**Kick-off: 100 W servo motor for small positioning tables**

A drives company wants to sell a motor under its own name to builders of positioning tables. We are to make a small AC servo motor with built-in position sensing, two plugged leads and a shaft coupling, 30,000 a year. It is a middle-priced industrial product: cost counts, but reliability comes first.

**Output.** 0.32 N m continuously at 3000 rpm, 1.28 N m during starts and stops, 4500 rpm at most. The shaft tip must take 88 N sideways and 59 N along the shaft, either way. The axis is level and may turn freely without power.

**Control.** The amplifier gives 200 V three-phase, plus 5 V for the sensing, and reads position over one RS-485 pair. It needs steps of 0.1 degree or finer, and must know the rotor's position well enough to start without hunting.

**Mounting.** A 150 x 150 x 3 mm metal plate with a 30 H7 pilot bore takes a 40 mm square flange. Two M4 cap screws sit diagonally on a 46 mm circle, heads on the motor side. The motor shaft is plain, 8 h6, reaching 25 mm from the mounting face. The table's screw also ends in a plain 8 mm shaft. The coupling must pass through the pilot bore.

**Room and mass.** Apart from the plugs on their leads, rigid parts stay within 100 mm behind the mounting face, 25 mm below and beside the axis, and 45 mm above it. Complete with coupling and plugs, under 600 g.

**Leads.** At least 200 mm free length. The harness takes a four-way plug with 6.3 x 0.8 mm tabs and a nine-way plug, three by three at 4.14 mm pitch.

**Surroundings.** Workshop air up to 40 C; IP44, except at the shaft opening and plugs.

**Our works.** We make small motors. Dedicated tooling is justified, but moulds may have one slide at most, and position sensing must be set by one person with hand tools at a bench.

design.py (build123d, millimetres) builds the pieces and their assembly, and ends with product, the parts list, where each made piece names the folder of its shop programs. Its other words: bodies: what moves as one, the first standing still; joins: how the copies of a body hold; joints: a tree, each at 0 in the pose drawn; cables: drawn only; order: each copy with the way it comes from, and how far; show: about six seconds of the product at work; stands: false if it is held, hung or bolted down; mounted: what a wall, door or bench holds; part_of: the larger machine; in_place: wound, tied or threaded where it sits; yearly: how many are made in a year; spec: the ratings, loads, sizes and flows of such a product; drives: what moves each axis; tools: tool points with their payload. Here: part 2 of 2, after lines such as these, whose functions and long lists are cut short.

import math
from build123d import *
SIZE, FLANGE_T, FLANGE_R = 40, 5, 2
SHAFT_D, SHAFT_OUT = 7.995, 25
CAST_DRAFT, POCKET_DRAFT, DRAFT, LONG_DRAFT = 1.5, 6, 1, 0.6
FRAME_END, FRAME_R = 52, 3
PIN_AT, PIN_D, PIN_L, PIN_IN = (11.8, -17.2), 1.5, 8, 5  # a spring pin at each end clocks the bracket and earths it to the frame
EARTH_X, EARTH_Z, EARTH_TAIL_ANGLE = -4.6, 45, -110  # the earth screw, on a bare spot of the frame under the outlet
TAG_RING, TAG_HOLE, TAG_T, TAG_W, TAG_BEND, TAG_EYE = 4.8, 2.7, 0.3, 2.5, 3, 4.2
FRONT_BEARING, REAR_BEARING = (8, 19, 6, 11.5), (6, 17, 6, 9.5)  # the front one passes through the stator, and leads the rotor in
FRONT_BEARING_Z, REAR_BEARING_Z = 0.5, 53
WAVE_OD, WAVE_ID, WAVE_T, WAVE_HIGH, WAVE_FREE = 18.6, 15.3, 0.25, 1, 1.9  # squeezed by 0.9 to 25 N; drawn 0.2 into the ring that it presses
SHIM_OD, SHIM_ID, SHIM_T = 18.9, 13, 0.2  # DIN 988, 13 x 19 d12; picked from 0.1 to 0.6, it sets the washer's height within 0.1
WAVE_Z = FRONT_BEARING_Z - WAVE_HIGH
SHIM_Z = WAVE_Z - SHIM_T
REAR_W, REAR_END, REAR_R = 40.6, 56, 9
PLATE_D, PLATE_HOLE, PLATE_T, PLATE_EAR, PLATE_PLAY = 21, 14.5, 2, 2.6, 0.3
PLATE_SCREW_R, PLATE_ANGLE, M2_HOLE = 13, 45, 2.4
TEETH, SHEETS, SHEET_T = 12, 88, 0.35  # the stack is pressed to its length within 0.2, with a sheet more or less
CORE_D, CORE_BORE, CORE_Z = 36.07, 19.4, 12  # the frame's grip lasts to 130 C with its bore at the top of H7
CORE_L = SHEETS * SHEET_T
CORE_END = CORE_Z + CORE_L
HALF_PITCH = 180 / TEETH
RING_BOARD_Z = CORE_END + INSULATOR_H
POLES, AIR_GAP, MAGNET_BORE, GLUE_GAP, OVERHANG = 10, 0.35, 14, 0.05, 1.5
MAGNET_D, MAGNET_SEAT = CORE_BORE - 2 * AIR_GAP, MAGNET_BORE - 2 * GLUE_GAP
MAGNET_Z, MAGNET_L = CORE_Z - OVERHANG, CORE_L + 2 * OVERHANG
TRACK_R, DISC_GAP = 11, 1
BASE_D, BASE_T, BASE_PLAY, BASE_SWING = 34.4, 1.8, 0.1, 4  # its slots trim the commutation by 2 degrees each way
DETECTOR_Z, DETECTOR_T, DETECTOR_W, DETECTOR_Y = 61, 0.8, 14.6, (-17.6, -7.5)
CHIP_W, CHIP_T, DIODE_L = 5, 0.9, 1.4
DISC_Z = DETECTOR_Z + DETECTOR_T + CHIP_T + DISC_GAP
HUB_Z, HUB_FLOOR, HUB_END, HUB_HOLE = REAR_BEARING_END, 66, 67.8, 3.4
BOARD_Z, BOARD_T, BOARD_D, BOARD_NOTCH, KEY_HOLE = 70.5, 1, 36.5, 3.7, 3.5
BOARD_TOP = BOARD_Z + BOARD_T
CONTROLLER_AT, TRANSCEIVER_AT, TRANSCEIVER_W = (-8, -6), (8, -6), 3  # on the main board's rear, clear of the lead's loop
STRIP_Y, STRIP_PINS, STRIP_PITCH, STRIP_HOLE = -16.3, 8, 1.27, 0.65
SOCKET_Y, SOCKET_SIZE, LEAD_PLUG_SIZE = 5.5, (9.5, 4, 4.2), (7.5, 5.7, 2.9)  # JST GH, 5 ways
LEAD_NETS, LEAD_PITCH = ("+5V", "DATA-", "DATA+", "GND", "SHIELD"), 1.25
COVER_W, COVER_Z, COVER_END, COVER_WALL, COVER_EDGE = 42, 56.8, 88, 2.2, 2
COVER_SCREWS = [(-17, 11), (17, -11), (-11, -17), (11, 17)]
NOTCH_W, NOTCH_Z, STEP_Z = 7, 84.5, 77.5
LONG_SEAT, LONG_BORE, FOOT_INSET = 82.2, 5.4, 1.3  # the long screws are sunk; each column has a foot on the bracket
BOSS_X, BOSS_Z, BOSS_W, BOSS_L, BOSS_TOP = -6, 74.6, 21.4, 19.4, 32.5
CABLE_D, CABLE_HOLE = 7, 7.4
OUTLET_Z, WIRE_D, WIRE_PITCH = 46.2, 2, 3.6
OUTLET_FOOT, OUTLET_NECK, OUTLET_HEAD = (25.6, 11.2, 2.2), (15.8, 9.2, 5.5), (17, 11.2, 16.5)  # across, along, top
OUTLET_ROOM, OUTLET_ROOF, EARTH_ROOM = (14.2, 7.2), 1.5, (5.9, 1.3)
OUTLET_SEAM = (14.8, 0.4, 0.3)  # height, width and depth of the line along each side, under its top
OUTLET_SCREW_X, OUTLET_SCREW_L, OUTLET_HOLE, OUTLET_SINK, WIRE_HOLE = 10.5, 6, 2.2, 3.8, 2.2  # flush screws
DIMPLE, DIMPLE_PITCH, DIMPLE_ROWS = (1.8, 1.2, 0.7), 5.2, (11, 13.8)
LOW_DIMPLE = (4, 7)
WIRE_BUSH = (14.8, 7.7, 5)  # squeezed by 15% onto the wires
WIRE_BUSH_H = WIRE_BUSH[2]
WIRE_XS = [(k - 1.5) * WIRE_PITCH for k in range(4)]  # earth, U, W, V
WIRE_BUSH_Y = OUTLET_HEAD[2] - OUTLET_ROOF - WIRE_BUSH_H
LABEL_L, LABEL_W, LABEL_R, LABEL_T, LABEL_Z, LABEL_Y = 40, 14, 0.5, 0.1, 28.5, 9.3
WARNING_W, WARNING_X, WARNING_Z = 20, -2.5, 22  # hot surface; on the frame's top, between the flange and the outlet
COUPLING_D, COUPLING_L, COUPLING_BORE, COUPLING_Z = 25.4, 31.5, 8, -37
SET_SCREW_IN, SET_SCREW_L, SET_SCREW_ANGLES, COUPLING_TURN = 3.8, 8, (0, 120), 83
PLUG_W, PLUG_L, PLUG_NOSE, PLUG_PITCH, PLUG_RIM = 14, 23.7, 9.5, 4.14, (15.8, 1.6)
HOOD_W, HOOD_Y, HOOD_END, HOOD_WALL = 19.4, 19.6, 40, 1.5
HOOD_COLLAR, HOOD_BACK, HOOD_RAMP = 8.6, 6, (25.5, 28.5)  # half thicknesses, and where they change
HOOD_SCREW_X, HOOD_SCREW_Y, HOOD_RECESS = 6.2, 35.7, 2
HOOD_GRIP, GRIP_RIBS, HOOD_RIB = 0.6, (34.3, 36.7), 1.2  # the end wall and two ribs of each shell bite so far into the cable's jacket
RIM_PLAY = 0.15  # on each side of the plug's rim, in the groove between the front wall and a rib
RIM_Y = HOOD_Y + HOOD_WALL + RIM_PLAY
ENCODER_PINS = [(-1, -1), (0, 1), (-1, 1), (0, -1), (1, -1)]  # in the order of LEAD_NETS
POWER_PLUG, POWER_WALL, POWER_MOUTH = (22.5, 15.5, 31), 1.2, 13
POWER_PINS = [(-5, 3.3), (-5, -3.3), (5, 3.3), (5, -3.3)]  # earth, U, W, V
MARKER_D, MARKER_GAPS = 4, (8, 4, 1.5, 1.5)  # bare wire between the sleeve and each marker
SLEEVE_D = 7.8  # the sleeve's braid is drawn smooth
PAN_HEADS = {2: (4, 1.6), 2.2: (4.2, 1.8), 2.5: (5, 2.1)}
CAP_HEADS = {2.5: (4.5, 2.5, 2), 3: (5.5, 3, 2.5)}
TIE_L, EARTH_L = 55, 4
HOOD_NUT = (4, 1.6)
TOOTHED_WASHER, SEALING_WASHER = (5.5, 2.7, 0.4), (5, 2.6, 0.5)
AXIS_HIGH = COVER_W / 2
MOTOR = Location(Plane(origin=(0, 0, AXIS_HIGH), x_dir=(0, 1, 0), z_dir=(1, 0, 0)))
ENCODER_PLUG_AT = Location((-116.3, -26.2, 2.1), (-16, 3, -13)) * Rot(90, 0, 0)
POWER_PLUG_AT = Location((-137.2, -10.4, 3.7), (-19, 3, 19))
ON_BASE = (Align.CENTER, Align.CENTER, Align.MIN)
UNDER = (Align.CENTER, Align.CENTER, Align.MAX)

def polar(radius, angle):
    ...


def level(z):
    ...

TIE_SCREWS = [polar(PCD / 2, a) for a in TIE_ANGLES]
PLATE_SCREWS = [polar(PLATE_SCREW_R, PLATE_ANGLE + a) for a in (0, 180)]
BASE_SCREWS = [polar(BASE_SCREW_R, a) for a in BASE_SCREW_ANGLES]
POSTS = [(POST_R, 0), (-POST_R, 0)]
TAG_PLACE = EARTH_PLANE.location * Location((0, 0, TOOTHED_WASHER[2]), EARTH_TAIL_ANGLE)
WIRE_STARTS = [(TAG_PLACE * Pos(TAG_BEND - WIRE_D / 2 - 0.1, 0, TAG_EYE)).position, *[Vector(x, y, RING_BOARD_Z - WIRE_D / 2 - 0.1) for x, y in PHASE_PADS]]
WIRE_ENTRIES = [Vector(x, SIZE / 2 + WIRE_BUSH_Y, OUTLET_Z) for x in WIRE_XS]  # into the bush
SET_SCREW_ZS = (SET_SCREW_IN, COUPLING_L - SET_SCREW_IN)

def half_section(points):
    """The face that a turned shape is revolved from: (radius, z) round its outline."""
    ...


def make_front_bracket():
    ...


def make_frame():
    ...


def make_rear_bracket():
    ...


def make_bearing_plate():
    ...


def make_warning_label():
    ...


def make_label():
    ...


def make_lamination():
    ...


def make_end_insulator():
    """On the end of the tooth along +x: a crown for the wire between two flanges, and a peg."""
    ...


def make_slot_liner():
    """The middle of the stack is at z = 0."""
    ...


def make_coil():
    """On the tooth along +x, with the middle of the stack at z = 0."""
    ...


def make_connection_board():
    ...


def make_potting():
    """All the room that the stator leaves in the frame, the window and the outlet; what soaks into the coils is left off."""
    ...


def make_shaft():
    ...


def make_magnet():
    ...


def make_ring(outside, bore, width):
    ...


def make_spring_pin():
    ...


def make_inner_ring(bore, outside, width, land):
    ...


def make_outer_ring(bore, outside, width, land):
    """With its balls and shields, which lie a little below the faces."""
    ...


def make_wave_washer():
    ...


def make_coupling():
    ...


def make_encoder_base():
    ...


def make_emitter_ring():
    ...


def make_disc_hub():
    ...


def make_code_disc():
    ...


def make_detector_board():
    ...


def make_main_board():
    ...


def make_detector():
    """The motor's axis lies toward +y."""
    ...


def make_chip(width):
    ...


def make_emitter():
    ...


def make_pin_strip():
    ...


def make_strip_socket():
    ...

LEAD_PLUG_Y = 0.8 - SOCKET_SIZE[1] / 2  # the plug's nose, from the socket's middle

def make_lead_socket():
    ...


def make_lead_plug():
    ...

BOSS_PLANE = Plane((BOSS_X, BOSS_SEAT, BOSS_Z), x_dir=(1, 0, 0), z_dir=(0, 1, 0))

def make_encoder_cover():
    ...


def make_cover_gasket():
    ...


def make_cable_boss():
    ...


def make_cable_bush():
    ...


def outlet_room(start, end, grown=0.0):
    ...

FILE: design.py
def make_power_outlet(sunk=True):
    """Stands on y = 0; z runs along the motor. The countersinks are cut after moulding."""
    top = OUTLET_HEAD[2]
    with BuildPart() as outlet:
        for (across, along, high), low in ((OUTLET_FOOT, -1), (OUTLET_NECK, 1), (OUTLET_HEAD, OUTLET_NECK[2] - 0.2)):
            with BuildSketch():
                with Locations((0, (low + high) / 2)):
                    RectangleRounded(across, high - low, 0.6)
            block = extrude(amount=along / 2, both=True, taper=DRAFT, mode=Mode.PRIVATE)
            ends = block.edges().group_by(Axis.Z)
            add(block.fillet(0.4, ends[0] + ends[-1]))
        split(bisect_by=Plane.ZX)
        add(outlet_room(0, top - OUTLET_ROOF), mode=Mode.SUBTRACT)
        with BuildSketch(Plane.ZX):
            with Locations(*[(0, x) for x in WIRE_XS]):
                Circle(WIRE_HOLE / 2)
            with Locations((0, OUTLET_SCREW_X), (0, -OUTLET_SCREW_X)):
                Circle(OUTLET_HOLE / 2)
        extrude(amount=top + 1, mode=Mode.SUBTRACT)
        with Locations(Plane.ZX), Locations((EARTH_Z - OUTLET_Z, EARTH_X)):
            Cylinder(EARTH_ROOM[0] / 2, EARTH_ROOM[1], align=ON_BASE, mode=Mode.SUBTRACT)
        dimples = [(k * DIMPLE_PITCH, y) for k in (-1, 0, 1) for y in DIMPLE_ROWS] + [LOW_DIMPLE]
        with Locations(*[(x, y, -OUTLET_HEAD[1] / 2) for x, y in dimples]):
            Box(*DIMPLE, align=ON_BASE, mode=Mode.SUBTRACT)
        seam, wide, deep = OUTLET_SEAM
        with Locations(*[(k * OUTLET_HEAD[0] / 2, seam, 0) for k in (1, -1)]):
            Box(2 * deep, wide, 2 * OUTLET_HEAD[1], mode=Mode.SUBTRACT)
        if sunk:
            with Locations(Plane.ZX.offset(OUTLET_FOOT[2])), Locations((0, OUTLET_SCREW_X), (0, -OUTLET_SCREW_X)):
                Cone(0, OUTLET_SINK / 2, OUTLET_SINK / 2, align=UNDER, mode=Mode.SUBTRACT)
    return outlet.part


def make_wire_bush():
    with BuildPart() as bush:
        with BuildSketch():
            RectangleRounded(*WIRE_BUSH[:2], 1.8)
        extrude(amount=WIRE_BUSH_H)
        chamfer(bush.edges().group_by(Axis.Z)[-1], 0.5)
        with Locations(*[(x, 0) for x in WIRE_XS]):
            Hole(WIRE_D / 2)
    return bush.part


def make_earth_tag():
    """Its tail runs along +x and is bent up."""
    with BuildPart() as tag:
        with BuildSketch():
            Circle(TAG_RING / 2)
            Rectangle(TAG_BEND + TAG_T, TAG_W, align=(Align.MIN, Align.CENTER))
            Circle(TAG_HOLE / 2, mode=Mode.SUBTRACT)
        extrude(amount=TAG_T)
        with BuildSketch(Plane.YZ.offset(TAG_BEND)):
            Rectangle(TAG_W, TAG_EYE, align=(Align.CENTER, Align.MIN))
            with Locations((0, TAG_EYE)):
                Circle(TAG_W / 2)
                Circle(0.6, mode=Mode.SUBTRACT)
        extrude(amount=TAG_T)
    return tag.part


# Plugs


def hood_body(inset):
    """Half of the hood, above z = 0, or the room that far inside it."""
    with BuildPart() as body:
        with BuildSketch():
            with Locations((0, (HOOD_Y + HOOD_END) / 2)):
                RectangleRounded(HOOD_W - 2 * inset, HOOD_END - HOOD_Y - 2 * inset, 0.6 if inset else 1)
        extrude(amount=HOOD_COLLAR - inset, taper=DRAFT)
        with BuildSketch(Plane.YZ):
            Polygon((HOOD_RAMP[0] - inset / 2, HOOD_COLLAR - inset), (HOOD_RAMP[1] - inset / 2, HOOD_BACK - inset),
                    (HOOD_END, HOOD_BACK - inset), (HOOD_END, HOOD_COLLAR + 1), (HOOD_RAMP[0] - inset / 2, HOOD_COLLAR + 1), align=None)
        extrude(amount=HOOD_W, both=True, mode=Mode.SUBTRACT)
    return body.part


def make_hood_shell():
    """Both shells are alike: each takes the head of one screw and the nut of the other."""
    screws = [(-HOOD_SCREW_X, HOOD_SCREW_Y), (HOOD_SCREW_X, HOOD_SCREW_Y)]
    seat, mouth = HOOD_BACK - HOOD_RECESS, PLUG_W / 2 + 0.05
    with BuildPart() as shell:
        add(hood_body(0))
        fillet(shell.faces().filter_by(Axis.Z).sort_by(Axis.Z)[1].edges().filter_by(lambda e: e.center().Y > HOOD_END - 1.2), 0.5)
        add(hood_body(HOOD_WALL), mode=Mode.SUBTRACT)
        with Locations(*screws):
            Cone(2.4, 2.5, seat + 0.5, align=ON_BASE)
        with Locations(*[(x, y, seat - 1) for x, y in screws]):
            Cylinder(3, 1.5, align=ON_BASE)
        with BuildSketch():
            with Locations(*[(0, y) for y in GRIP_RIBS]):
                Rectangle(2 * HOOD_SCREW_X, HOOD_RIB)
        extrude(amount=HOOD_BACK - HOOD_WALL + 0.2, taper=-LONG_DRAFT)
        with BuildSketch():  # behind the plug's rim
            with GridLocations(2 * (mouth + 0.15) + HOOD_WALL, 0, 2, 1), Locations((0, RIM_Y + PLUG_RIM[1] + RIM_PLAY)):
                Rectangle(HOOD_WALL, HOOD_RIB, align=(Align.CENTER, Align.MIN))
        extrude(amount=HOOD_COLLAR - HOOD_WALL + 0.2, taper=-LONG_DRAFT)
        with BuildSketch(Plane.XZ.offset(-HOOD_Y)):
            Polygon((-mouth - 0.15, 0), (mouth + 0.15, 0), (mouth, mouth), (-mouth, mouth), align=None)
        extrude(amount=-HOOD_WALL - 0.5, mode=Mode.SUBTRACT)
        with BuildSketch(Plane.XZ.offset(-HOOD_END)):
            with Locations((0, -HOOD_GRIP)):
                Circle(CABLE_D / 2)
        extrude(amount=HOOD_END - GRIP_RIBS[0] + HOOD_RIB, mode=Mode.SUBTRACT)
        with BuildSketch(level(seat)):
            with Locations(screws[0]):
                Circle(2.15)
            with Locations(screws[1]):
                RegularPolygon(HOOD_NUT[0] / 2, 6, major_radius=False, rotation=30)
        extrude(amount=HOOD_RECESS, mode=Mode.SUBTRACT)
        with Locations(*screws):
            Hole(M2_HOLE / 2 - 0.1)
    return shell.part


def make_encoder_plug():
    rim_w, rim_l = PLUG_RIM
    with BuildPart() as plug:
        with BuildSketch(Plane.ZX):
            with GridLocations(PLUG_PITCH, PLUG_PITCH, 3, 3):
                RectangleRounded(3.7, 3.7, 0.7)
        extrude(amount=PLUG_NOSE)
        with BuildSketch(Plane.ZX.offset(PLUG_NOSE)):
            RectangleRounded(PLUG_W, PLUG_W, 0.6)
        extrude(amount=PLUG_L - PLUG_NOSE)
        with Locations((0, RIM_Y + rim_l / 2, 0)):  # the rim that the hood holds
            Box(rim_w, rim_l, PLUG_W - 2)
        with BuildSketch(Plane.YZ):  # latch
            Polygon((-1.2, 5.5), (3, 5.5), (3, 7.8), (17, 7.8), (17, 9.6), (14, 9.6), (13, 9), (6, 9), (6, 9.8), (2.5, 9.8), (-1.2, 7.5), align=None)
        extrude(amount=2.5, both=True)
        with BuildSketch(level(9)):
            with Locations((0, 9.5)):
                SlotOverall(6, 2.4, rotation=90)
        extrude(amount=-0.5, mode=Mode.SUBTRACT)
        with Locations(*[(0, y, 9.6) for y in (14.7, 16.3)]):  # ribs on its thumb pad
            Box(5, 0.7, 0.3, align=ON_BASE)
        with BuildSketch(Plane.ZX):
            with GridLocations(PLUG_PITCH, PLUG_PITCH, 3, 3):
                Circle(1.3)
        extrude(amount=PLUG_L, mode=Mode.SUBTRACT)
    return plug.part


def make_encoder_contact():
    with BuildPart() as contact:
        revolve(half_section([(0, 1), (0.2, 1), (0.5, 1.6), (0.5, 7), (0.9, 8), (1.3, 10), (1.3, 13), (0.8, 14), (0.8, 19), (0, 19)]), Axis.Z)
    return contact.part


def make_power_plug():
    w, t, h = POWER_PLUG
    with BuildPart() as plug:
        Box(w, t, h, align=ON_BASE)
        fillet(plug.edges(), 0.6)
        Box(w - 2 * POWER_WALL, t - 2 * POWER_WALL, POWER_MOUTH, align=ON_BASE, mode=Mode.SUBTRACT)
        with Locations((2, t / 2 - POWER_WALL, 0)):  # key
            Box(1.5, 2, POWER_MOUTH, align=ON_BASE)
        with Locations(*[(x, y, h) for x, y in POWER_PINS]):
            Box(7.6, 5, h - POWER_MOUTH - 2, align=UNDER, mode=Mode.SUBTRACT)
            Box(6.3, 0.8, h, align=UNDER, mode=Mode.SUBTRACT)
    return plug.part


POWER_CRIMP = 24  # where the wire enters its tab


def make_power_tab():
    with BuildPart() as tab:
        with Locations((0, 0, POWER_MOUTH - 8)):
            Box(6.3, 0.8, 13, align=ON_BASE)
        chamfer(tab.edges().group_by(Axis.Z)[0].filter_by(Axis.Y), 1)
        with Locations((0, 0, POWER_CRIMP)):
            Cylinder(1.4, POWER_CRIMP - POWER_MOUTH - 2, align=UNDER)
    return tab.part


# Screws


def cross_recess(across, top, deep):
    with BuildPart() as recess:
        with Locations((0, 0, top)), PolarLocations(0, 2, angular_range=180):
            Box(0.55 * across, 0.13 * across, deep, align=UNDER)
    return recess.part


def make_outlet_screw():
    with BuildPart() as screw:
        Cone(0, OUTLET_SINK / 2, OUTLET_SINK / 2, align=UNDER)
        Cylinder(2 / 2, OUTLET_SCREW_L, align=UNDER)
        add(cross_recess(OUTLET_SINK, 0, 0.7), mode=Mode.SUBTRACT)
    return screw.part


def make_pan_screw(d, length):
    across, high = PAN_HEADS[d]
    with BuildPart() as screw:
        Cylinder(across / 2, high, align=ON_BASE)
        fillet(screw.edges().sort_by(Axis.Z)[-1], 0.5 * high)
        Cylinder(d / 2, length, align=UNDER)
        add(cross_recess(across, high, 0.6 * high), mode=Mode.SUBTRACT)
    return screw.part


def key_socket(key, z):
    with BuildSketch(level(z)) as socket:
        RegularPolygon(key / 2, 6, major_radius=False)
    return socket.sketch


def make_cap_screw(d, length):
    across, high, key = CAP_HEADS[d]
    with BuildPart() as screw:
        Cylinder(across / 2, high, align=ON_BASE)
        chamfer(screw.edges().sort_by(Axis.Z)[-1], 0.25)
        Cylinder(d / 2, length, align=UNDER)
        extrude(key_socket(key, high), -0.55 * high, mode=Mode.SUBTRACT)
    return screw.part


def make_hub_screw():
    with BuildPart() as screw:
        Cylinder(5.7 / 2, 1.65, align=ON_BASE)
        fillet(screw.edges().sort_by(Axis.Z)[-1], 1.4)
        Cylinder(3 / 2, 8, align=UNDER)
        extrude(key_socket(2, 1.65), -1.1, mode=Mode.SUBTRACT)
    return screw.part


def make_set_screw():
    with BuildPart() as screw:
        Cylinder(4 / 2, SET_SCREW_L, align=UNDER)
        chamfer(screw.edges().sort_by(Axis.Z)[0], 0.45)
        extrude(key_socket(2, 0), -2.5, mode=Mode.SUBTRACT)
    return screw.part


def make_hood_nut():
    with BuildPart() as nut:
        extrude(key_socket(HOOD_NUT[0], 0), HOOD_NUT[1])
        Hole(2 / 2)
    return nut.part


def on_motor(x=0.0, y=0.0, z=0.0, turn=0.0):
    return MOTOR * Location((x, y, z), turn)


FLIP = Rot(180, 0, 0)
UPRIGHT = Rot(-90, 0, 0)  # z up, on the motor's top
COUPLING_AT = on_motor(z=COUPLING_Z, turn=COUPLING_TURN)
OUTLET_AT = on_motor(0, SIZE / 2, OUTLET_Z)
SOCKET_AT = on_motor(BOSS_X, SOCKET_Y, BOARD_TOP)
EARTH_AT = MOTOR * TAG_PLACE
TOOTH_ANGLES = [2 * k * HALF_PITCH for k in range(TEETH)]
SET_SCREWS_AT = [COUPLING_AT * Location((0, 0, z), a) * Rot(0, 90, 0) * Pos(0, 0, COUPLING_BORE / 2 + SET_SCREW_L) for z in SET_SCREW_ZS for a in SET_SCREW_ANGLES]
SHELLS_AT = [ENCODER_PLUG_AT, ENCODER_PLUG_AT * Rot(0, 180, 0)]
HOOD_SEAT = HOOD_BACK - HOOD_RECESS

if __name__ == "__main__":
    lamination, insulator, liner, coil = make_lamination(), make_end_insulator(), make_slot_liner(), make_coil()
    label, shell, contact, tab = make_label(), make_hood_shell(), make_encoder_contact(), make_power_tab()
    middle = CORE_Z + CORE_L / 2
    assembly = Compound(children=[
        MOTOR * make_frame(),  # Frame-1
        MOTOR * make_front_bracket(),  # Front bracket-1
        MOTOR * make_rear_bracket(),  # Rear bracket-1
        *[on_motor(x, y, REAR_END) * make_cap_screw(3, TIE_L) for x, y in TIE_SCREWS],  # Tie screw
        *[on_motor(*PIN_AT, z) * make_spring_pin() for z in (FLANGE_T + PIN_IN - PIN_L, FRAME_END - PIN_IN)],  # Spring pin
        *[on_motor(z=CORE_Z + k * SHEET_T) * lamination for k in range(SHEETS)],  # Lamination
        *[on_motor(z=z, turn=a) * side * insulator for z, side in ((CORE_Z, FLIP), (CORE_END, Location())) for a in TOOTH_ANGLES],  # End insulator
        *[on_motor(z=middle, turn=a) * side * liner for side in (Location(), FLIP) for a in TOOTH_ANGLES],  # Slot liner
        *[on_motor(z=middle, turn=a) * coil for a in TOOTH_ANGLES],  # Coil
        MOTOR * make_potting(),  # Potting-1
        on_motor(z=RING_BOARD_Z) * make_connection_board(),  # Connection board-1
        MOTOR * make_shaft(),  # Shaft-1
        on_motor(z=MAGNET_Z) * make_magnet(),  # Magnet-1
        on_motor(z=FRONT_BEARING_Z) * make_inner_ring(*FRONT_BEARING),  # Front bearing inner ring-1
        on_motor(z=FRONT_BEARING_Z) * make_outer_ring(*FRONT_BEARING),  # Front bearing outer ring-1
        on_motor(z=REAR_BEARING_Z) * make_inner_ring(*REAR_BEARING),  # Rear bearing inner ring-1
        on_motor(z=REAR_BEARING_Z) * make_outer_ring(*REAR_BEARING),  # Rear bearing outer ring-1
        on_motor(z=WAVE_Z) * make_wave_washer(),  # Wave washer-1
        on_motor(z=SHIM_Z) * make_ring(SHIM_OD, SHIM_ID, SHIM_T),  # Shim-1
        on_motor(z=REAR_BEARING_Z - PLATE_T, turn=PLATE_ANGLE) * make_bearing_plate(),  # Bearing plate-1
        *[on_motor(x, y, REAR_END) * make_pan_screw(2, 5) for x, y in PLATE_SCREWS],  # Plate screw
        *[EARTH_AT * Pos(0, 0, z) * make_ring(*TOOTHED_WASHER) for z in (-TOOTHED_WASHER[2], TAG_T)],  # Toothed washer
        EARTH_AT * make_earth_tag(),  # Earth tag-1
        EARTH_AT * Pos(0, 0, TAG_T + TOOTHED_WASHER[2]) * make_cap_screw(2.5, EARTH_L),  # Earth screw-1
        MOTOR * make_encoder_base(),  # Encoder base-1
        *[on_motor(x, y, REAR_END + BASE_T) * make_pan_screw(2, 5) for x, y in BASE_SCREWS],  # Base screw
        on_motor(z=DETECTOR_Z) * make_detector_board(),  # Detector board-1
        on_motor(0, -TRACK_R, DETECTOR_Z + DETECTOR_T) * make_detector(),  # Detector-1
        on_motor(0, STRIP_Y) * make_pin_strip(),  # Pin strip-1
        MOTOR * make_disc_hub(),  # Disc hub-1
        on_motor(z=DISC_Z) * make_code_disc(),  # Code disc-1
        on_motor(z=HUB_END) * make_hub_screw(),  # Hub screw-1
        MOTOR * make_emitter_ring(),  # Emitter ring-1
        on_motor(0, -TRACK_R, BOARD_Z) * make_emitter(),  # Emitter-1
        on_motor(z=BOARD_Z) * make_main_board(),  # Main board-1
        on_motor(*CONTROLLER_AT, BOARD_TOP) * make_chip(CHIP_W),  # Microcontroller-1
        on_motor(*TRANSCEIVER_AT, BOARD_TOP) * make_chip(TRANSCEIVER_W),  # Transceiver-1
        on_motor(0, STRIP_Y, BOARD_Z) * make_strip_socket(),  # Strip socket-1
        *[on_motor(x, y, BOARD_TOP) * make_pan_screw(2.2, 13) for x, y in POSTS],  # Board screw
        SOCKET_AT * make_lead_socket(),  # Lead socket-1
        SOCKET_AT * make_lead_plug(),  # Lead plug-1
        on_motor(z=REAR_END) * make_cover_gasket(),  # Cover gasket-1
        MOTOR * make_encoder_cover(),  # Encoder cover-1
        *[on_motor(x, y, z) * make_ring(*SEALING_WASHER) for (x, y), z in zip(COVER_SCREWS, (LONG_SEAT, LONG_SEAT, STEP_Z, STEP_Z))],  # Sealing washer
        *[on_motor(x, y, LONG_SEAT + SEALING_WASHER[2]) * make_pan_screw(2.5, 30) for x, y in COVER_SCREWS[:2]],  # Long cover screw
        *[on_motor(x, y, STEP_Z + SEALING_WASHER[2]) * make_pan_screw(2.5, 25) for x, y in COVER_SCREWS[2:]],  # Short cover screw
        MOTOR * BOSS_PLANE.location * make_cable_boss(),  # Cable boss-1
        MOTOR * BOSS_PLANE.location * make_cable_bush(),  # Cable bush-1
        OUTLET_AT * make_power_outlet(),  # Power outlet-1
        OUTLET_AT * UPRIGHT * Pos(0, 0, WIRE_BUSH_Y) * make_wire_bush(),  # Wire bush-1
        *[OUTLET_AT * Pos(x, OUTLET_FOOT[2]) * UPRIGHT * make_outlet_screw() for x in (-OUTLET_SCREW_X, OUTLET_SCREW_X)],  # Outlet screw
        on_motor(-SIZE / 2, LABEL_Y, LABEL_Z) * Rot(0, -90, 0) * label,  # Label-1
        on_motor(SIZE / 2, 0, LABEL_Z) * Rot(0, 90, 0) * label,  # Label-2
        on_motor(WARNING_X, SIZE / 2, WARNING_Z) * UPRIGHT * make_warning_label(),  # Warning label-1
        COUPLING_AT * make_coupling(),  # Coupling-1
        *[place * make_set_screw() for place in SET_SCREWS_AT],  # Set screw
        ENCODER_PLUG_AT * make_encoder_plug(),  # Encoder plug-1
        *[ENCODER_PLUG_AT * Pos(i * PLUG_PITCH, 0, j * PLUG_PITCH) * UPRIGHT * contact for i, j in ENCODER_PINS],  # Encoder contact
        *[place * shell for place in SHELLS_AT],  # Hood shell
        *[place * Pos(-HOOD_SCREW_X, HOOD_SCREW_Y, HOOD_SEAT) * make_pan_screw(2, 10) for place in SHELLS_AT],  # Hood screw
        *[place * Location((HOOD_SCREW_X, HOOD_SCREW_Y, HOOD_SEAT), 30) * make_hood_nut() for place in SHELLS_AT],  # Hood nut
        POWER_PLUG_AT * make_power_plug(),  # Power plug-1
        *[POWER_PLUG_AT * Pos(x, y) * tab for x, y in POWER_PINS],  # Power tab
    ])


def point(place, *at):
    return [round(v, 2) for v in (place * Pos(*at)).position]


def way(place, *along):
    return [round(v, 3) for v in (place * Pos(*along)).position - place.position]


def route(first, between, last):
    """A cable's way on the housing: (point, direction) at both ends, and bare points between, passed smoothly."""
    points = [first[-1][0], *between, last[0][0]]
    smooth = [(p, [round(v, 3) for v in ((Vector(p) - Vector(a)).normalized() + (Vector(b) - Vector(p)).normalized()).normalized()])
              for a, p, b in zip(points, points[1:], points[2:])]
    return [["housing", list(p), list(d)] for p, d in (*first, *smooth, *last)]


def copies(name, count):
    return [f"{name}-{k + 1}" for k in range(count)]


def made(folder, material, finish, **more):
    return {"folder": folder, "material": material, "finish": finish, **more}


def bought(name, material, finish, grams, **more):
    return {"bought": name, "material": material, "finish": finish, "grams": grams, **more}


def put(names, side=None, travel=30):
    names = [names] if isinstance(names, str) else names
    return {"put": names, "from": side, "travel": travel} if side else {"put": names}


BACK, FRONT, UP, DOWN = [1, 0, 0], [-1, 0, 0], [0, 0, 1], [0, 0, -1]
ENCODER_ARCH = [(72.5, -6, 64), (62.5, -6.5, 78), (46.5, -7.5, 96), (26, -9, 110), (-12, -11.5, 122.6), (-58, -15, 121), (-91, -18, 108), (-110, -19, 80), (-115, -18, 58)]
POWER_ARCH = [(38, 0, 80), (31, 0, 95), (20, 0, 107), (4, 0, 112), (-17, 0, 114), (-62, -1, 106), (-98, -1, 93), (-121, 0, 73)]
SLEEVE_START, SLEEVE_START_WAY = (43.5, 0, 65), (-0.25, 0, 0.97)
SLEEVE_END, SLEEVE_END_WAY = (-130.5, 1, 54), (-0.25, 0, -0.97)
LEAD_LOOP = [((0, 15.3, 73.4), (0, -1)), ((8, 6, 74.4), (-1, 0)), ((1, -3, 76.6), (0, 1)), ((BOSS_X, 5, 78), (1, 0))]  # place, and the way to its middle
WIRE_COLOURS = ("#7fbf3f plastic", "#8c1f33 plastic", "black plastic", "white plastic")


def power_leads():
    """Each wire from its pad or tag up into the sleeve and from there to its tab, the marker on it, and the sleeve."""
    down, leads = way(POWER_PLUG_AT, 0, 0, -1), []
    for start, entry, (px, py), colour, bare in zip(WIRE_STARTS, WIRE_ENTRIES, POWER_PINS, WIRE_COLOURS, MARKER_GAPS):
        x = entry.X
        joint = point(MOTOR, *start), way(MOTOR, *(entry - start).normalized())
        bush = point(MOTOR, *entry), UP
        roof = point(OUTLET_AT, x, OUTLET_HEAD[2], 0), UP
        into = point(Pos(SLEEVE_START), 0, x / 2, 0), SLEEVE_START_WAY
        out = point(Pos(SLEEVE_END), px / 2.5, py / 2, 0), SLEEVE_END_WAY
        top, crimp = ((point(POWER_PLUG_AT, px, py, z), down) for z in (POWER_PLUG[2], POWER_CRIMP))
        fall = Vector(top[0]) - Vector(out[0])
        marker = point(Pos(out[0]), *(fall.normalized() * bare)), way(Location(), *fall.normalized())
        leads.append({"d": WIRE_D, "finish": colour, "through": route([joint, bush, roof, into], POWER_ARCH, [out, marker, top, crimp])})
        leads.append({"d": MARKER_D, "finish": "#e2dfd2 plastic", "through": route([marker], [], [top, crimp])})
    return leads + [{"d": SLEEVE_D, "finish": "#16262c plastic", "through": route([(SLEEVE_START, SLEEVE_START_WAY)], POWER_ARCH, [(SLEEVE_END, SLEEVE_END_WAY)])}]


def encoder_leads():
    """The jacket from the cover to the hood, and its five cores; a loop in the cover lets it be lifted to reach the plug."""
    down = way(ENCODER_PLUG_AT, 0, -1, 0)
    inside, stripped = COVER_W / 2 - COVER_WALL - 0.5, GRIP_RIBS[0] - 2
    first = [(point(MOTOR, BOSS_X, y, BOSS_Z), UP) for y in (inside, BOSS_TOP)]
    last = [(point(ENCODER_PLUG_AT, 0, y, 0), down) for y in (HOOD_END, stripped)]
    leads = [{"d": CABLE_D, "finish": "#24363e rubber", "through": route(first, ENCODER_ARCH, last)}]
    for k, ((i, j), colour) in enumerate(zip(ENCODER_PINS, ("red", "white", "blue", "black", "green"))):
        x = (k - (len(LEAD_NETS) - 1) / 2) * LEAD_PITCH
        plug = point(SOCKET_AT, x, LEAD_PLUG_Y + LEAD_PLUG_SIZE[1], SOCKET_SIZE[2] / 2), UP
        loop = [(point(MOTOR, u + 0.8 * x * i_x, v + 0.8 * x * i_y, z), way(MOTOR, -i_y, i_x, 0)) for (u, v, z), (i_x, i_y) in LEAD_LOOP]
        bush = point(MOTOR, BOSS_X + 0.9 * x, inside, BOSS_Z), UP
        hood = [(point(ENCODER_PLUG_AT, 1.5 * i, stripped, 1.5 * j), down)] + [(point(ENCODER_PLUG_AT, i * PLUG_PITCH, y, j * PLUG_PITCH), down) for y in (PLUG_L, 19)]
        leads.append({"d": 1, "finish": f"{colour} plastic", "through": route([plug, *loop, bush, first[1]], ENCODER_ARCH, [last[0], *hood])})
    return leads


BODY, BLACK = "#2f4650 paint", "#22323c plastic"
LAMINATIONS, COILS = copies("Lamination", SHEETS), copies("Coil", TEETH)
INSULATORS, LINERS = copies("End insulator", 2 * TEETH), copies("Slot liner", 2 * TEETH)
FRONT_RINGS, REAR_RINGS = ([f"{end} bearing {ring} ring-1" for ring in ("inner", "outer")] for end in ("Front", "Rear"))
THREAD_LOCKED = [(["Hub screw-1"], "Shaft-1"), (copies("Set screw", 4)[2:], "Coupling-1"), (copies("Tie screw", 2), "Front bracket-1"), (copies("Outlet screw", 2), "Frame-1"),
                 (copies("Plate screw", 2), "Bearing plate-1"),
                 (copies("Base screw", 2) + copies("Long cover screw", 2) + copies("Short cover screw", 2), "Rear bracket-1")]
ENCODER_PLUG_NAME = "9-way plug housing, pitch 4.14, with 5 crimp pins, 600 V 5 A"
POWER_PLUG_NAME = "4-way plug housing with 4 crimp tabs 6.3 x 0.8, 300 V 10 A"

product = {
    "name": "AC servo motor 100 W with encoder and beam coupling",
    "yearly": 30000,
    "pieces": {
        "Frame": made("frame", "aluminium 6063-T6", BODY, threads=[
            {"male": False, "d": 2, "pitch": 0.4, "from": [x, SIZE / 2, OUTLET_Z], "to": [x, SIZE / 2 - 5, OUTLET_Z]} for x in (-OUTLET_SCREW_X, OUTLET_SCREW_X)] + [
            {"male": False, "d": 2.5, "pitch": 0.45, "from": [EARTH_X, SIZE / 2, EARTH_Z], "to": [EARTH_X, SIZE / 2 - 2.6, EARTH_Z]}]),
        "Front bracket": made("front_bracket", "aluminium A380", "aluminium"),
        "Rear bracket": made("rear_bracket", "aluminium A380", BODY),
        "Tie screw": {"bought": f"ISO4762 M3x{TIE_L}", "finish": "blackened steel"},
        "Spring pin": bought("slotted spring pin ISO 8752 1.5 x 8, heavy duty, 1.58 kN", "spring steel", "bright steel", 0.066, flexible=True),
        "Lamination": made("lamination", "electrical steel M270-35A", "steel"),
        "End insulator": made("end_insulator", "PBT-GF30 V0", "white plastic"),
        "Slot liner": made("slot_liner", "PET", "white plastic"),
        "Coil": bought("enamelled copper winding wire 0.27 mm, grade 2, class F, 84 turns, 2 ohms", "copper", "copper", 3.5),  # wound here; drawn as one solid
        "Potting": bought("filled epoxy potting resin, 1.2 W/mK", "epoxy resin", "#3a3128 plastic", 10),
        "Connection board": made("connection_board", "FR4", "green"),
        "Shaft": made("shaft", "steel C45", "bright steel"),
        "Magnet": bought(f"radial ring magnet, neodymium N42SH, {MAGNET_D:g} x {MAGNET_BORE} x {MAGNET_L:g}, {POLES} poles", "neodymium", "nickel", 30.5),
        "Front bearing inner ring": {"bought": "BEARING 698"},
        "Front bearing outer ring": {"bought": "BEARING 698"},
        "Rear bearing inner ring": bought("ball bearing 606-2Z, 6 x 17 x 6", "bearing steel 100Cr6", "bright steel", 1.8),
        "Rear bearing outer ring": bought("ball bearing 606-2Z, 6 x 17 x 6", "bearing steel 100Cr6", "bright steel", 4.2),
        "Wave washer": bought(f"wave spring washer for bearing 698, 18.6 x 15.3 x 0.25, free height {WAVE_FREE}, 25 N", "spring steel", "bright steel", 0.17, flexible=True),
        "Shim": bought("shim ring 13 x 19 x 0.2, DIN 988", "spring steel", "bright steel", 0.23),
        "Bearing plate": made("bearing_plate", "structural steel S355", "zinc steel"),
        "Plate screw": {"bought": "ISO7045 M2x5"},
        "Toothed washer": bought("toothed lock washer DIN 6797 A2.7", "spring steel", "zinc steel", 0.05),
        "Earth tag": bought("solder tag M2.5, tail bent up 90 deg", "brass, tinned", "tinned", 0.076),
        "Earth screw": {"bought": f"ISO4762 M2.5x{EARTH_L}", "finish": "zinc steel"},
        "Encoder base": made("encoder_base", "PBT-GF30", "#d9cfb8 plastic"),
        "Base screw": {"bought": "ISO7045 M2x5"},
        "Detector board": made("detector_board", "FR4", "green"),
        "Detector": bought("phased-array encoder chip for a 26 mm disc of 1000 lines, outputs A B Z U V W, optical QFN32 5 x 5, 5 V, to 120 C",
                           "epoxy resin", "black plastic", 0.06),
        "Pin strip": bought("board stacking pin header 1x8, 1.27 mm pitch", "brass", "black plastic", 0.25),  # pins in a plastic bar
        "Strip socket": bought("socket strip 1x8, 1.27 mm pitch, 4.4 high, 1 A", "phosphor bronze", "black plastic", 0.2),  # contacts in a plastic bar
        "Disc hub": made("disc_hub", "aluminium 6061-T6", "aluminium"),
        "Code disc": bought("chrome-on-glass code disc 26 x 10 x 1, 1000 lines, index track and three 10-pole commutation tracks", "glass", "clear", 1.1),
        "Hub screw": {"bought": "ISO7380 M3x8"},
        "Emitter ring": made("emitter_ring", "PBT-GF30", "black plastic"),
        "Emitter": bought("collimated infrared LED 3 mm for encoders, 850 nm, 20 mA, to 125 C", "epoxy resin", "clear", 0.1),
        "Main board": made("main_board", "FR4", "green"),
        "Microcontroller": bought("microcontroller with quadrature counter and serial port, QFN32 5 x 5, 5 V, to 125 C", "epoxy resin", "black plastic", 0.06),
        "Transceiver": bought("RS-485 transceiver, DFN8 3 x 3, 5 V, to 125 C", "epoxy resin", "black plastic", 0.02),
        "Board screw": {"bought": "TAPPING 2.2x13"},
        "Lead socket": bought("board socket JST GH 5 ways, side entry, 50 V 1 A", "PA6", "#e8e2d0 plastic", 0.2),
        "Lead plug": bought("crimp plug JST GH 5 ways, 50 V 1 A", "PA6", "white plastic", 0.15),
        "Cover gasket": made("cover_gasket", "rubber NBR", "black rubber"),
        "Encoder cover": made("encoder_cover", "PBT-GF30 V0", "#263f52 plastic"),
        "Sealing washer": bought("nylon washer 2.6 x 5 x 0.5", "PA6", "white plastic", 0.01),
        "Long cover screw": {"bought": "ISO7045 M2.5x30"},
        "Short cover screw": {"bought": "ISO7045 M2.5x25"},
        "Cable boss": made("cable_boss", "PBT-GF30 V0", "#263f52 plastic"),
        "Cable bush": made("cable_bush", "rubber NBR", "black rubber"),
        "Power outlet": made("power_outlet", "PBT-GF30 V0", BLACK),
        "Wire bush": made("wire_bush", "rubber NBR", "black rubber"),
        "Outlet screw": bought(f"countersunk screw ISO 7046 M2 x {OUTLET_SCREW_L}", "bolt steel 23MnB4", "blackened steel", 0.17, threads=[
            {"male": True, "d": 2, "pitch": 0.4, "from": [0, 0, -1], "to": [0, 0, -OUTLET_SCREW_L]}]),
        "Label": made("label", "PET", "#dfe9ee plastic"),
        "Warning label": made("warning_label", "PET", "#f2c21a plastic"),  # printed with the hot-surface sign
        "Coupling": bought("beam coupling 25.4 x 31.5, bores 8 H7, for four M4 set screws, 1.9 N m", "aluminium 7075-T6", "aluminium", 36, threads=[
            {"male": False, "d": 4, "pitch": 0.7, "from": [*polar(COUPLING_D / 2, a), z], "to": [*polar(COUPLING_BORE / 2, a), z]}
            for z in SET_SCREW_ZS for a in SET_SCREW_ANGLES]),
        "Set screw": {"bought": "ISO4026 M4x8", "finish": "blackened steel"},
        "Encoder plug": bought(ENCODER_PLUG_NAME, "PA6", "#232e31 plastic", 3.4),
        "Encoder contact": bought(ENCODER_PLUG_NAME, "brass, tinned", "tinned", 0.15),
        "Hood shell": made("hood_shell", "PA6-GF30", "#232e31 plastic"),
        "Hood screw": {"bought": "ISO7045 M2x10"},
        "Hood nut": {"bought": "ISO4032 M2"},
        "Power plug": bought(POWER_PLUG_NAME, "PA6", "#d3d3bf plastic", 5.6),
        "Power tab": bought(POWER_PLUG_NAME, "brass, tinned", "tinned", 0.95),
    },
    "bodies": {
        "housing": ["Frame-1"],
        "rotor": ["Shaft-1", "Magnet-1", FRONT_RINGS[0], REAR_RINGS[0], "Disc hub-1", "Code disc-1", "Hub screw-1", "Coupling-1", *copies("Set screw", 4)],
    },

    "joins": [
        *[[sheet, "Frame-1", "press"] for sheet in LAMINATIONS],  # the warm frame shrinks onto the stack
        *[[a, b, "weld"] for a, b in zip(LAMINATIONS, LAMINATIONS[1:])],  # laser seams in the four grooves, and on the lug once the core is shut
        *[[name, "Frame-1", "glue"] for name in ("Front bracket-1", "Rear bracket-1", "Power outlet-1")],  # liquid gasket that parts again
        ["Spring pin-1", "Front bracket-1", "press"], ["Spring pin-2", "Rear bracket-1", "press"], *[[pin, "Frame-1", "press"] for pin in copies("Spring pin", 2)],
        *[["Potting-1", name, "glue"] for name in (*COILS, *INSULATORS, *LINERS, "Connection board-1", "Frame-1", "Power outlet-1")],
        *[[name, "Connection board-1", "solder"] for name in COILS],
        ["Magnet-1", "Shaft-1", "glue"],  # flexible epoxy, cured hot
        [FRONT_RINGS[0], "Shaft-1", "press"], [REAR_RINGS[0], "Shaft-1", "press"],
        *[[screw, host, "glue"] for screws, host in THREAD_LOCKED for screw in screws],  # thread lock that a driver undoes
        ["Code disc-1", "Disc hub-1", "glue"], ["Detector board-1", "Encoder base-1", "glue"], ["Cover gasket-1", "Encoder cover-1", "glue"],
        ["Detector-1", "Detector board-1", "solder"], ["Pin strip-1", "Detector board-1", "solder"],
        *[[name, "Main board-1", "solder"] for name in ("Strip socket-1", "Emitter-1", "Lead socket-1", "Microcontroller-1", "Transceiver-1")],
        ["Lead plug-1", "Lead socket-1", "press"],  # a latch holds it
        ["Pin strip-1", "Strip socket-1", "press"],  # spring contacts grip the pins
        ["Wire bush-1", "Power outlet-1", "press"],
        ["Cable boss-1", "Encoder cover-1", "weld"],  # ultrasonic; the ridge that melts is left off
        *[[name, "Frame-1", "glue"] for name in (*copies("Label", 2), "Warning label-1")],
    ],
    "joints": [{"name": "shaft", "type": "hinge", "on": "housing", "moves": "rotor", "at": [0, 0, AXIS_HIGH], "axis": FRONT}],
    "drives": [{"joint": "shaft", "by": ["Coil-1", "Magnet-1"], "rated": 0.32, "peak": 1.28, "speed": 27000, "brake": False}],
    "tools": [{"on": "Shaft-1", "at": [-SHAFT_OUT, 0, AXIS_HIGH], "payload_kg": 9}],
    # Motor rail: the amplifier's 200 V three-phase output, 0.85 A rated and 3.8 A peak, by the power plug (10 A) and three wires of
    #   0.3 mm2, U red, V white, W black, to the connection board's tongue and its coils. The green earth wire ends on the tag on the frame.
    #   At rated torque it loses 27 W; on its 150 x 150 x 3 plate in air of 40 C the frame reaches 92 C and the winding 108 C.
    # Encoder rail: the amplifier's 5 V, 0.1 A, by the encoder plug and two cores of the shielded cable to the lead socket on the main board,
    #   which feeds the emitter, the microcontroller, the transceiver and, through the pin strip, the detector. Two cores carry RS-485 data to the amplifier; the fifth is the shield.
    # The amplifier carries the fuse and the overload trip. There is no brake or fan.
    # The machine's stop button opens a contactor ahead of the amplifier, which has its own cabinet.
    "cables": power_leads() + encoder_leads(),
    # Wires are threaded through their bushes and soldered or crimped before these go in, and contacts latch into their plugs one by one
    # The core is insulated and wound while it lies open, and then shut; here it stays shut
    # The rear bearing is pressed on by its inner ring, through the bracket's hole; a press guides the armature in by that bracket.
    # Under a test lamp the base is slid until the chip lies under its tracks; disc and base are then set to the magnet,
    # with the rotor held by direct current, before the emitter ring goes on.
    "order": [
        {"group": "stator", "steps": [
            put(LAMINATIONS[0]), *[put(sheet, BACK, 5) for sheet in LAMINATIONS[1:]],
            put(INSULATORS[:TEETH], FRONT, 10), put(INSULATORS[TEETH:], BACK, 10), put(LINERS[:TEETH], BACK, 40), put(LINERS[TEETH:], BACK, 40),
            *[{"put": [coil], "in_place": "wound"} for coil in COILS], put("Connection board-1", BACK, 10)]},
        {"group": "rear end", "steps": [
            put("Rear bracket-1"), put(REAR_RINGS, FRONT, 15), put("Bearing plate-1", FRONT, 10), put(copies("Plate screw", 2), BACK, 20)]},
        {"group": "armature", "steps": [put("Shaft-1"), put("Magnet-1", BACK, 60), put(FRONT_RINGS, FRONT, 40), put("@rear end", BACK, 25)]},
        {"group": "front end", "steps": [put("Front bracket-1"), put("Shim-1", BACK, 15), put("Wave washer-1", BACK, 15)]},
        {"group": "outlet", "steps": [put("Power outlet-1"), put("Wire bush-1", DOWN, 20)]},
        {"group": "read head", "steps": [put("Detector board-1"), put("Detector-1", BACK, 10), put("Pin strip-1", BACK, 10)]},
        {"group": "disc", "steps": [put("Disc hub-1"), put("Code disc-1", BACK, 10)]},
        {"group": "electronics", "steps": [put("Main board-1"), put(["Microcontroller-1", "Transceiver-1"], BACK, 10), put("Lead socket-1", BACK, 10), put("Strip socket-1", FRONT, 10), put("Emitter-1", FRONT, 10)]},
        {"group": "cover", "steps": [put("Encoder cover-1"), put("Cable bush-1", UP, 15), put("Cable boss-1", UP, 15), put("Cover gasket-1", FRONT, 10)]},
        {"group": "hooded plug", "steps": [
            put("Hood shell-2"), put(["Encoder plug-1", *copies("Encoder contact", len(ENCODER_PINS))], way(ENCODER_PLUG_AT, 0, 0, 1), 20),
            put("Hood shell-1", way(ENCODER_PLUG_AT, 0, 0, 1), 20),
            *[put(f"Hood {part}-{k + 1}", way(place, 0, 0, 1), 15) for part in ("nut", "screw") for k, place in enumerate(SHELLS_AT)]]},
        put("Frame-1"), put("@stator", BACK, 50),
        put("Toothed washer-1", UP, 15), put("Earth tag-1", UP, 15), put("Toothed washer-2", UP, 15), put("Earth screw-1", UP, 15),
        put("@outlet", UP, 20), put(copies("Outlet screw", 2), UP, 25), {"put": ["Potting-1"], "in_place": "poured"},
        put("Spring pin-1", FRONT, 10), put("Spring pin-2", BACK, 10), put("@front end", FRONT, 15), put("@armature", BACK, 85), put(copies("Tie screw", 2), BACK, 65),
        put("Encoder base-1", BACK, 15), put(copies("Base screw", 2), BACK, 15), put("@read head", BACK, 15),
        put("@disc", BACK, 20), put("Hub screw-1", BACK, 20), put("Emitter ring-1", BACK, 15), put("@electronics", BACK, 15),
        put(copies("Board screw", 2), BACK, 20), put("Lead plug-1", UP, 20), put("@cover", BACK, 25),
        put(copies("Sealing washer", 4), BACK, 20), put(copies("Long cover screw", 2) + copies("Short cover screw", 2), BACK, 40),
        put("Label-1", [0, -1, 0], 10), put("Label-2", [0, 1, 0], 10), put("Warning label-1", UP, 10), put("Coupling-1", FRONT, 25),
        *[put(f"Set screw-{k + 1}", way(place, 0, 0, 1), 15) for k, place in enumerate(SET_SCREWS_AT)],
        put("@hooded plug", [0, -1, 0], 40), put(["Power plug-1", *copies("Power tab", len(POWER_PINS))], FRONT, 40),
    ],
    "show": [{"move": {"shaft": 90}, "seconds": 0.8}, {"move": {"shaft": 180}, "seconds": 0.8}, {"move": {"shaft": -180}, "seconds": 1.4},
             {"move": {"shaft": 900}, "seconds": 2, "steady": True}, {"move": {"shaft": 720}, "seconds": 1}],
    "stands": False,
    "mounted": ["Front bracket-1"],
    "part_of": "positioning table",
    "spec": {
        "grams": 540,
        "volts": 200, "watts": 100, "ip": 44,
        "mates": [["Front bracket-1", "PCD 46"]],
        "loads": [{"on": "Shaft-1", "newtons": 88, "way": DOWN, "at": [-SHAFT_OUT, 0, AXIS_HIGH]},
                  {"on": "Shaft-1", "newtons": 59, "way": BACK, "at": [-SHAFT_OUT, 0, AXIS_HIGH]}, {"joint": "shaft", "newton_metres": 1.28}],
    },
}
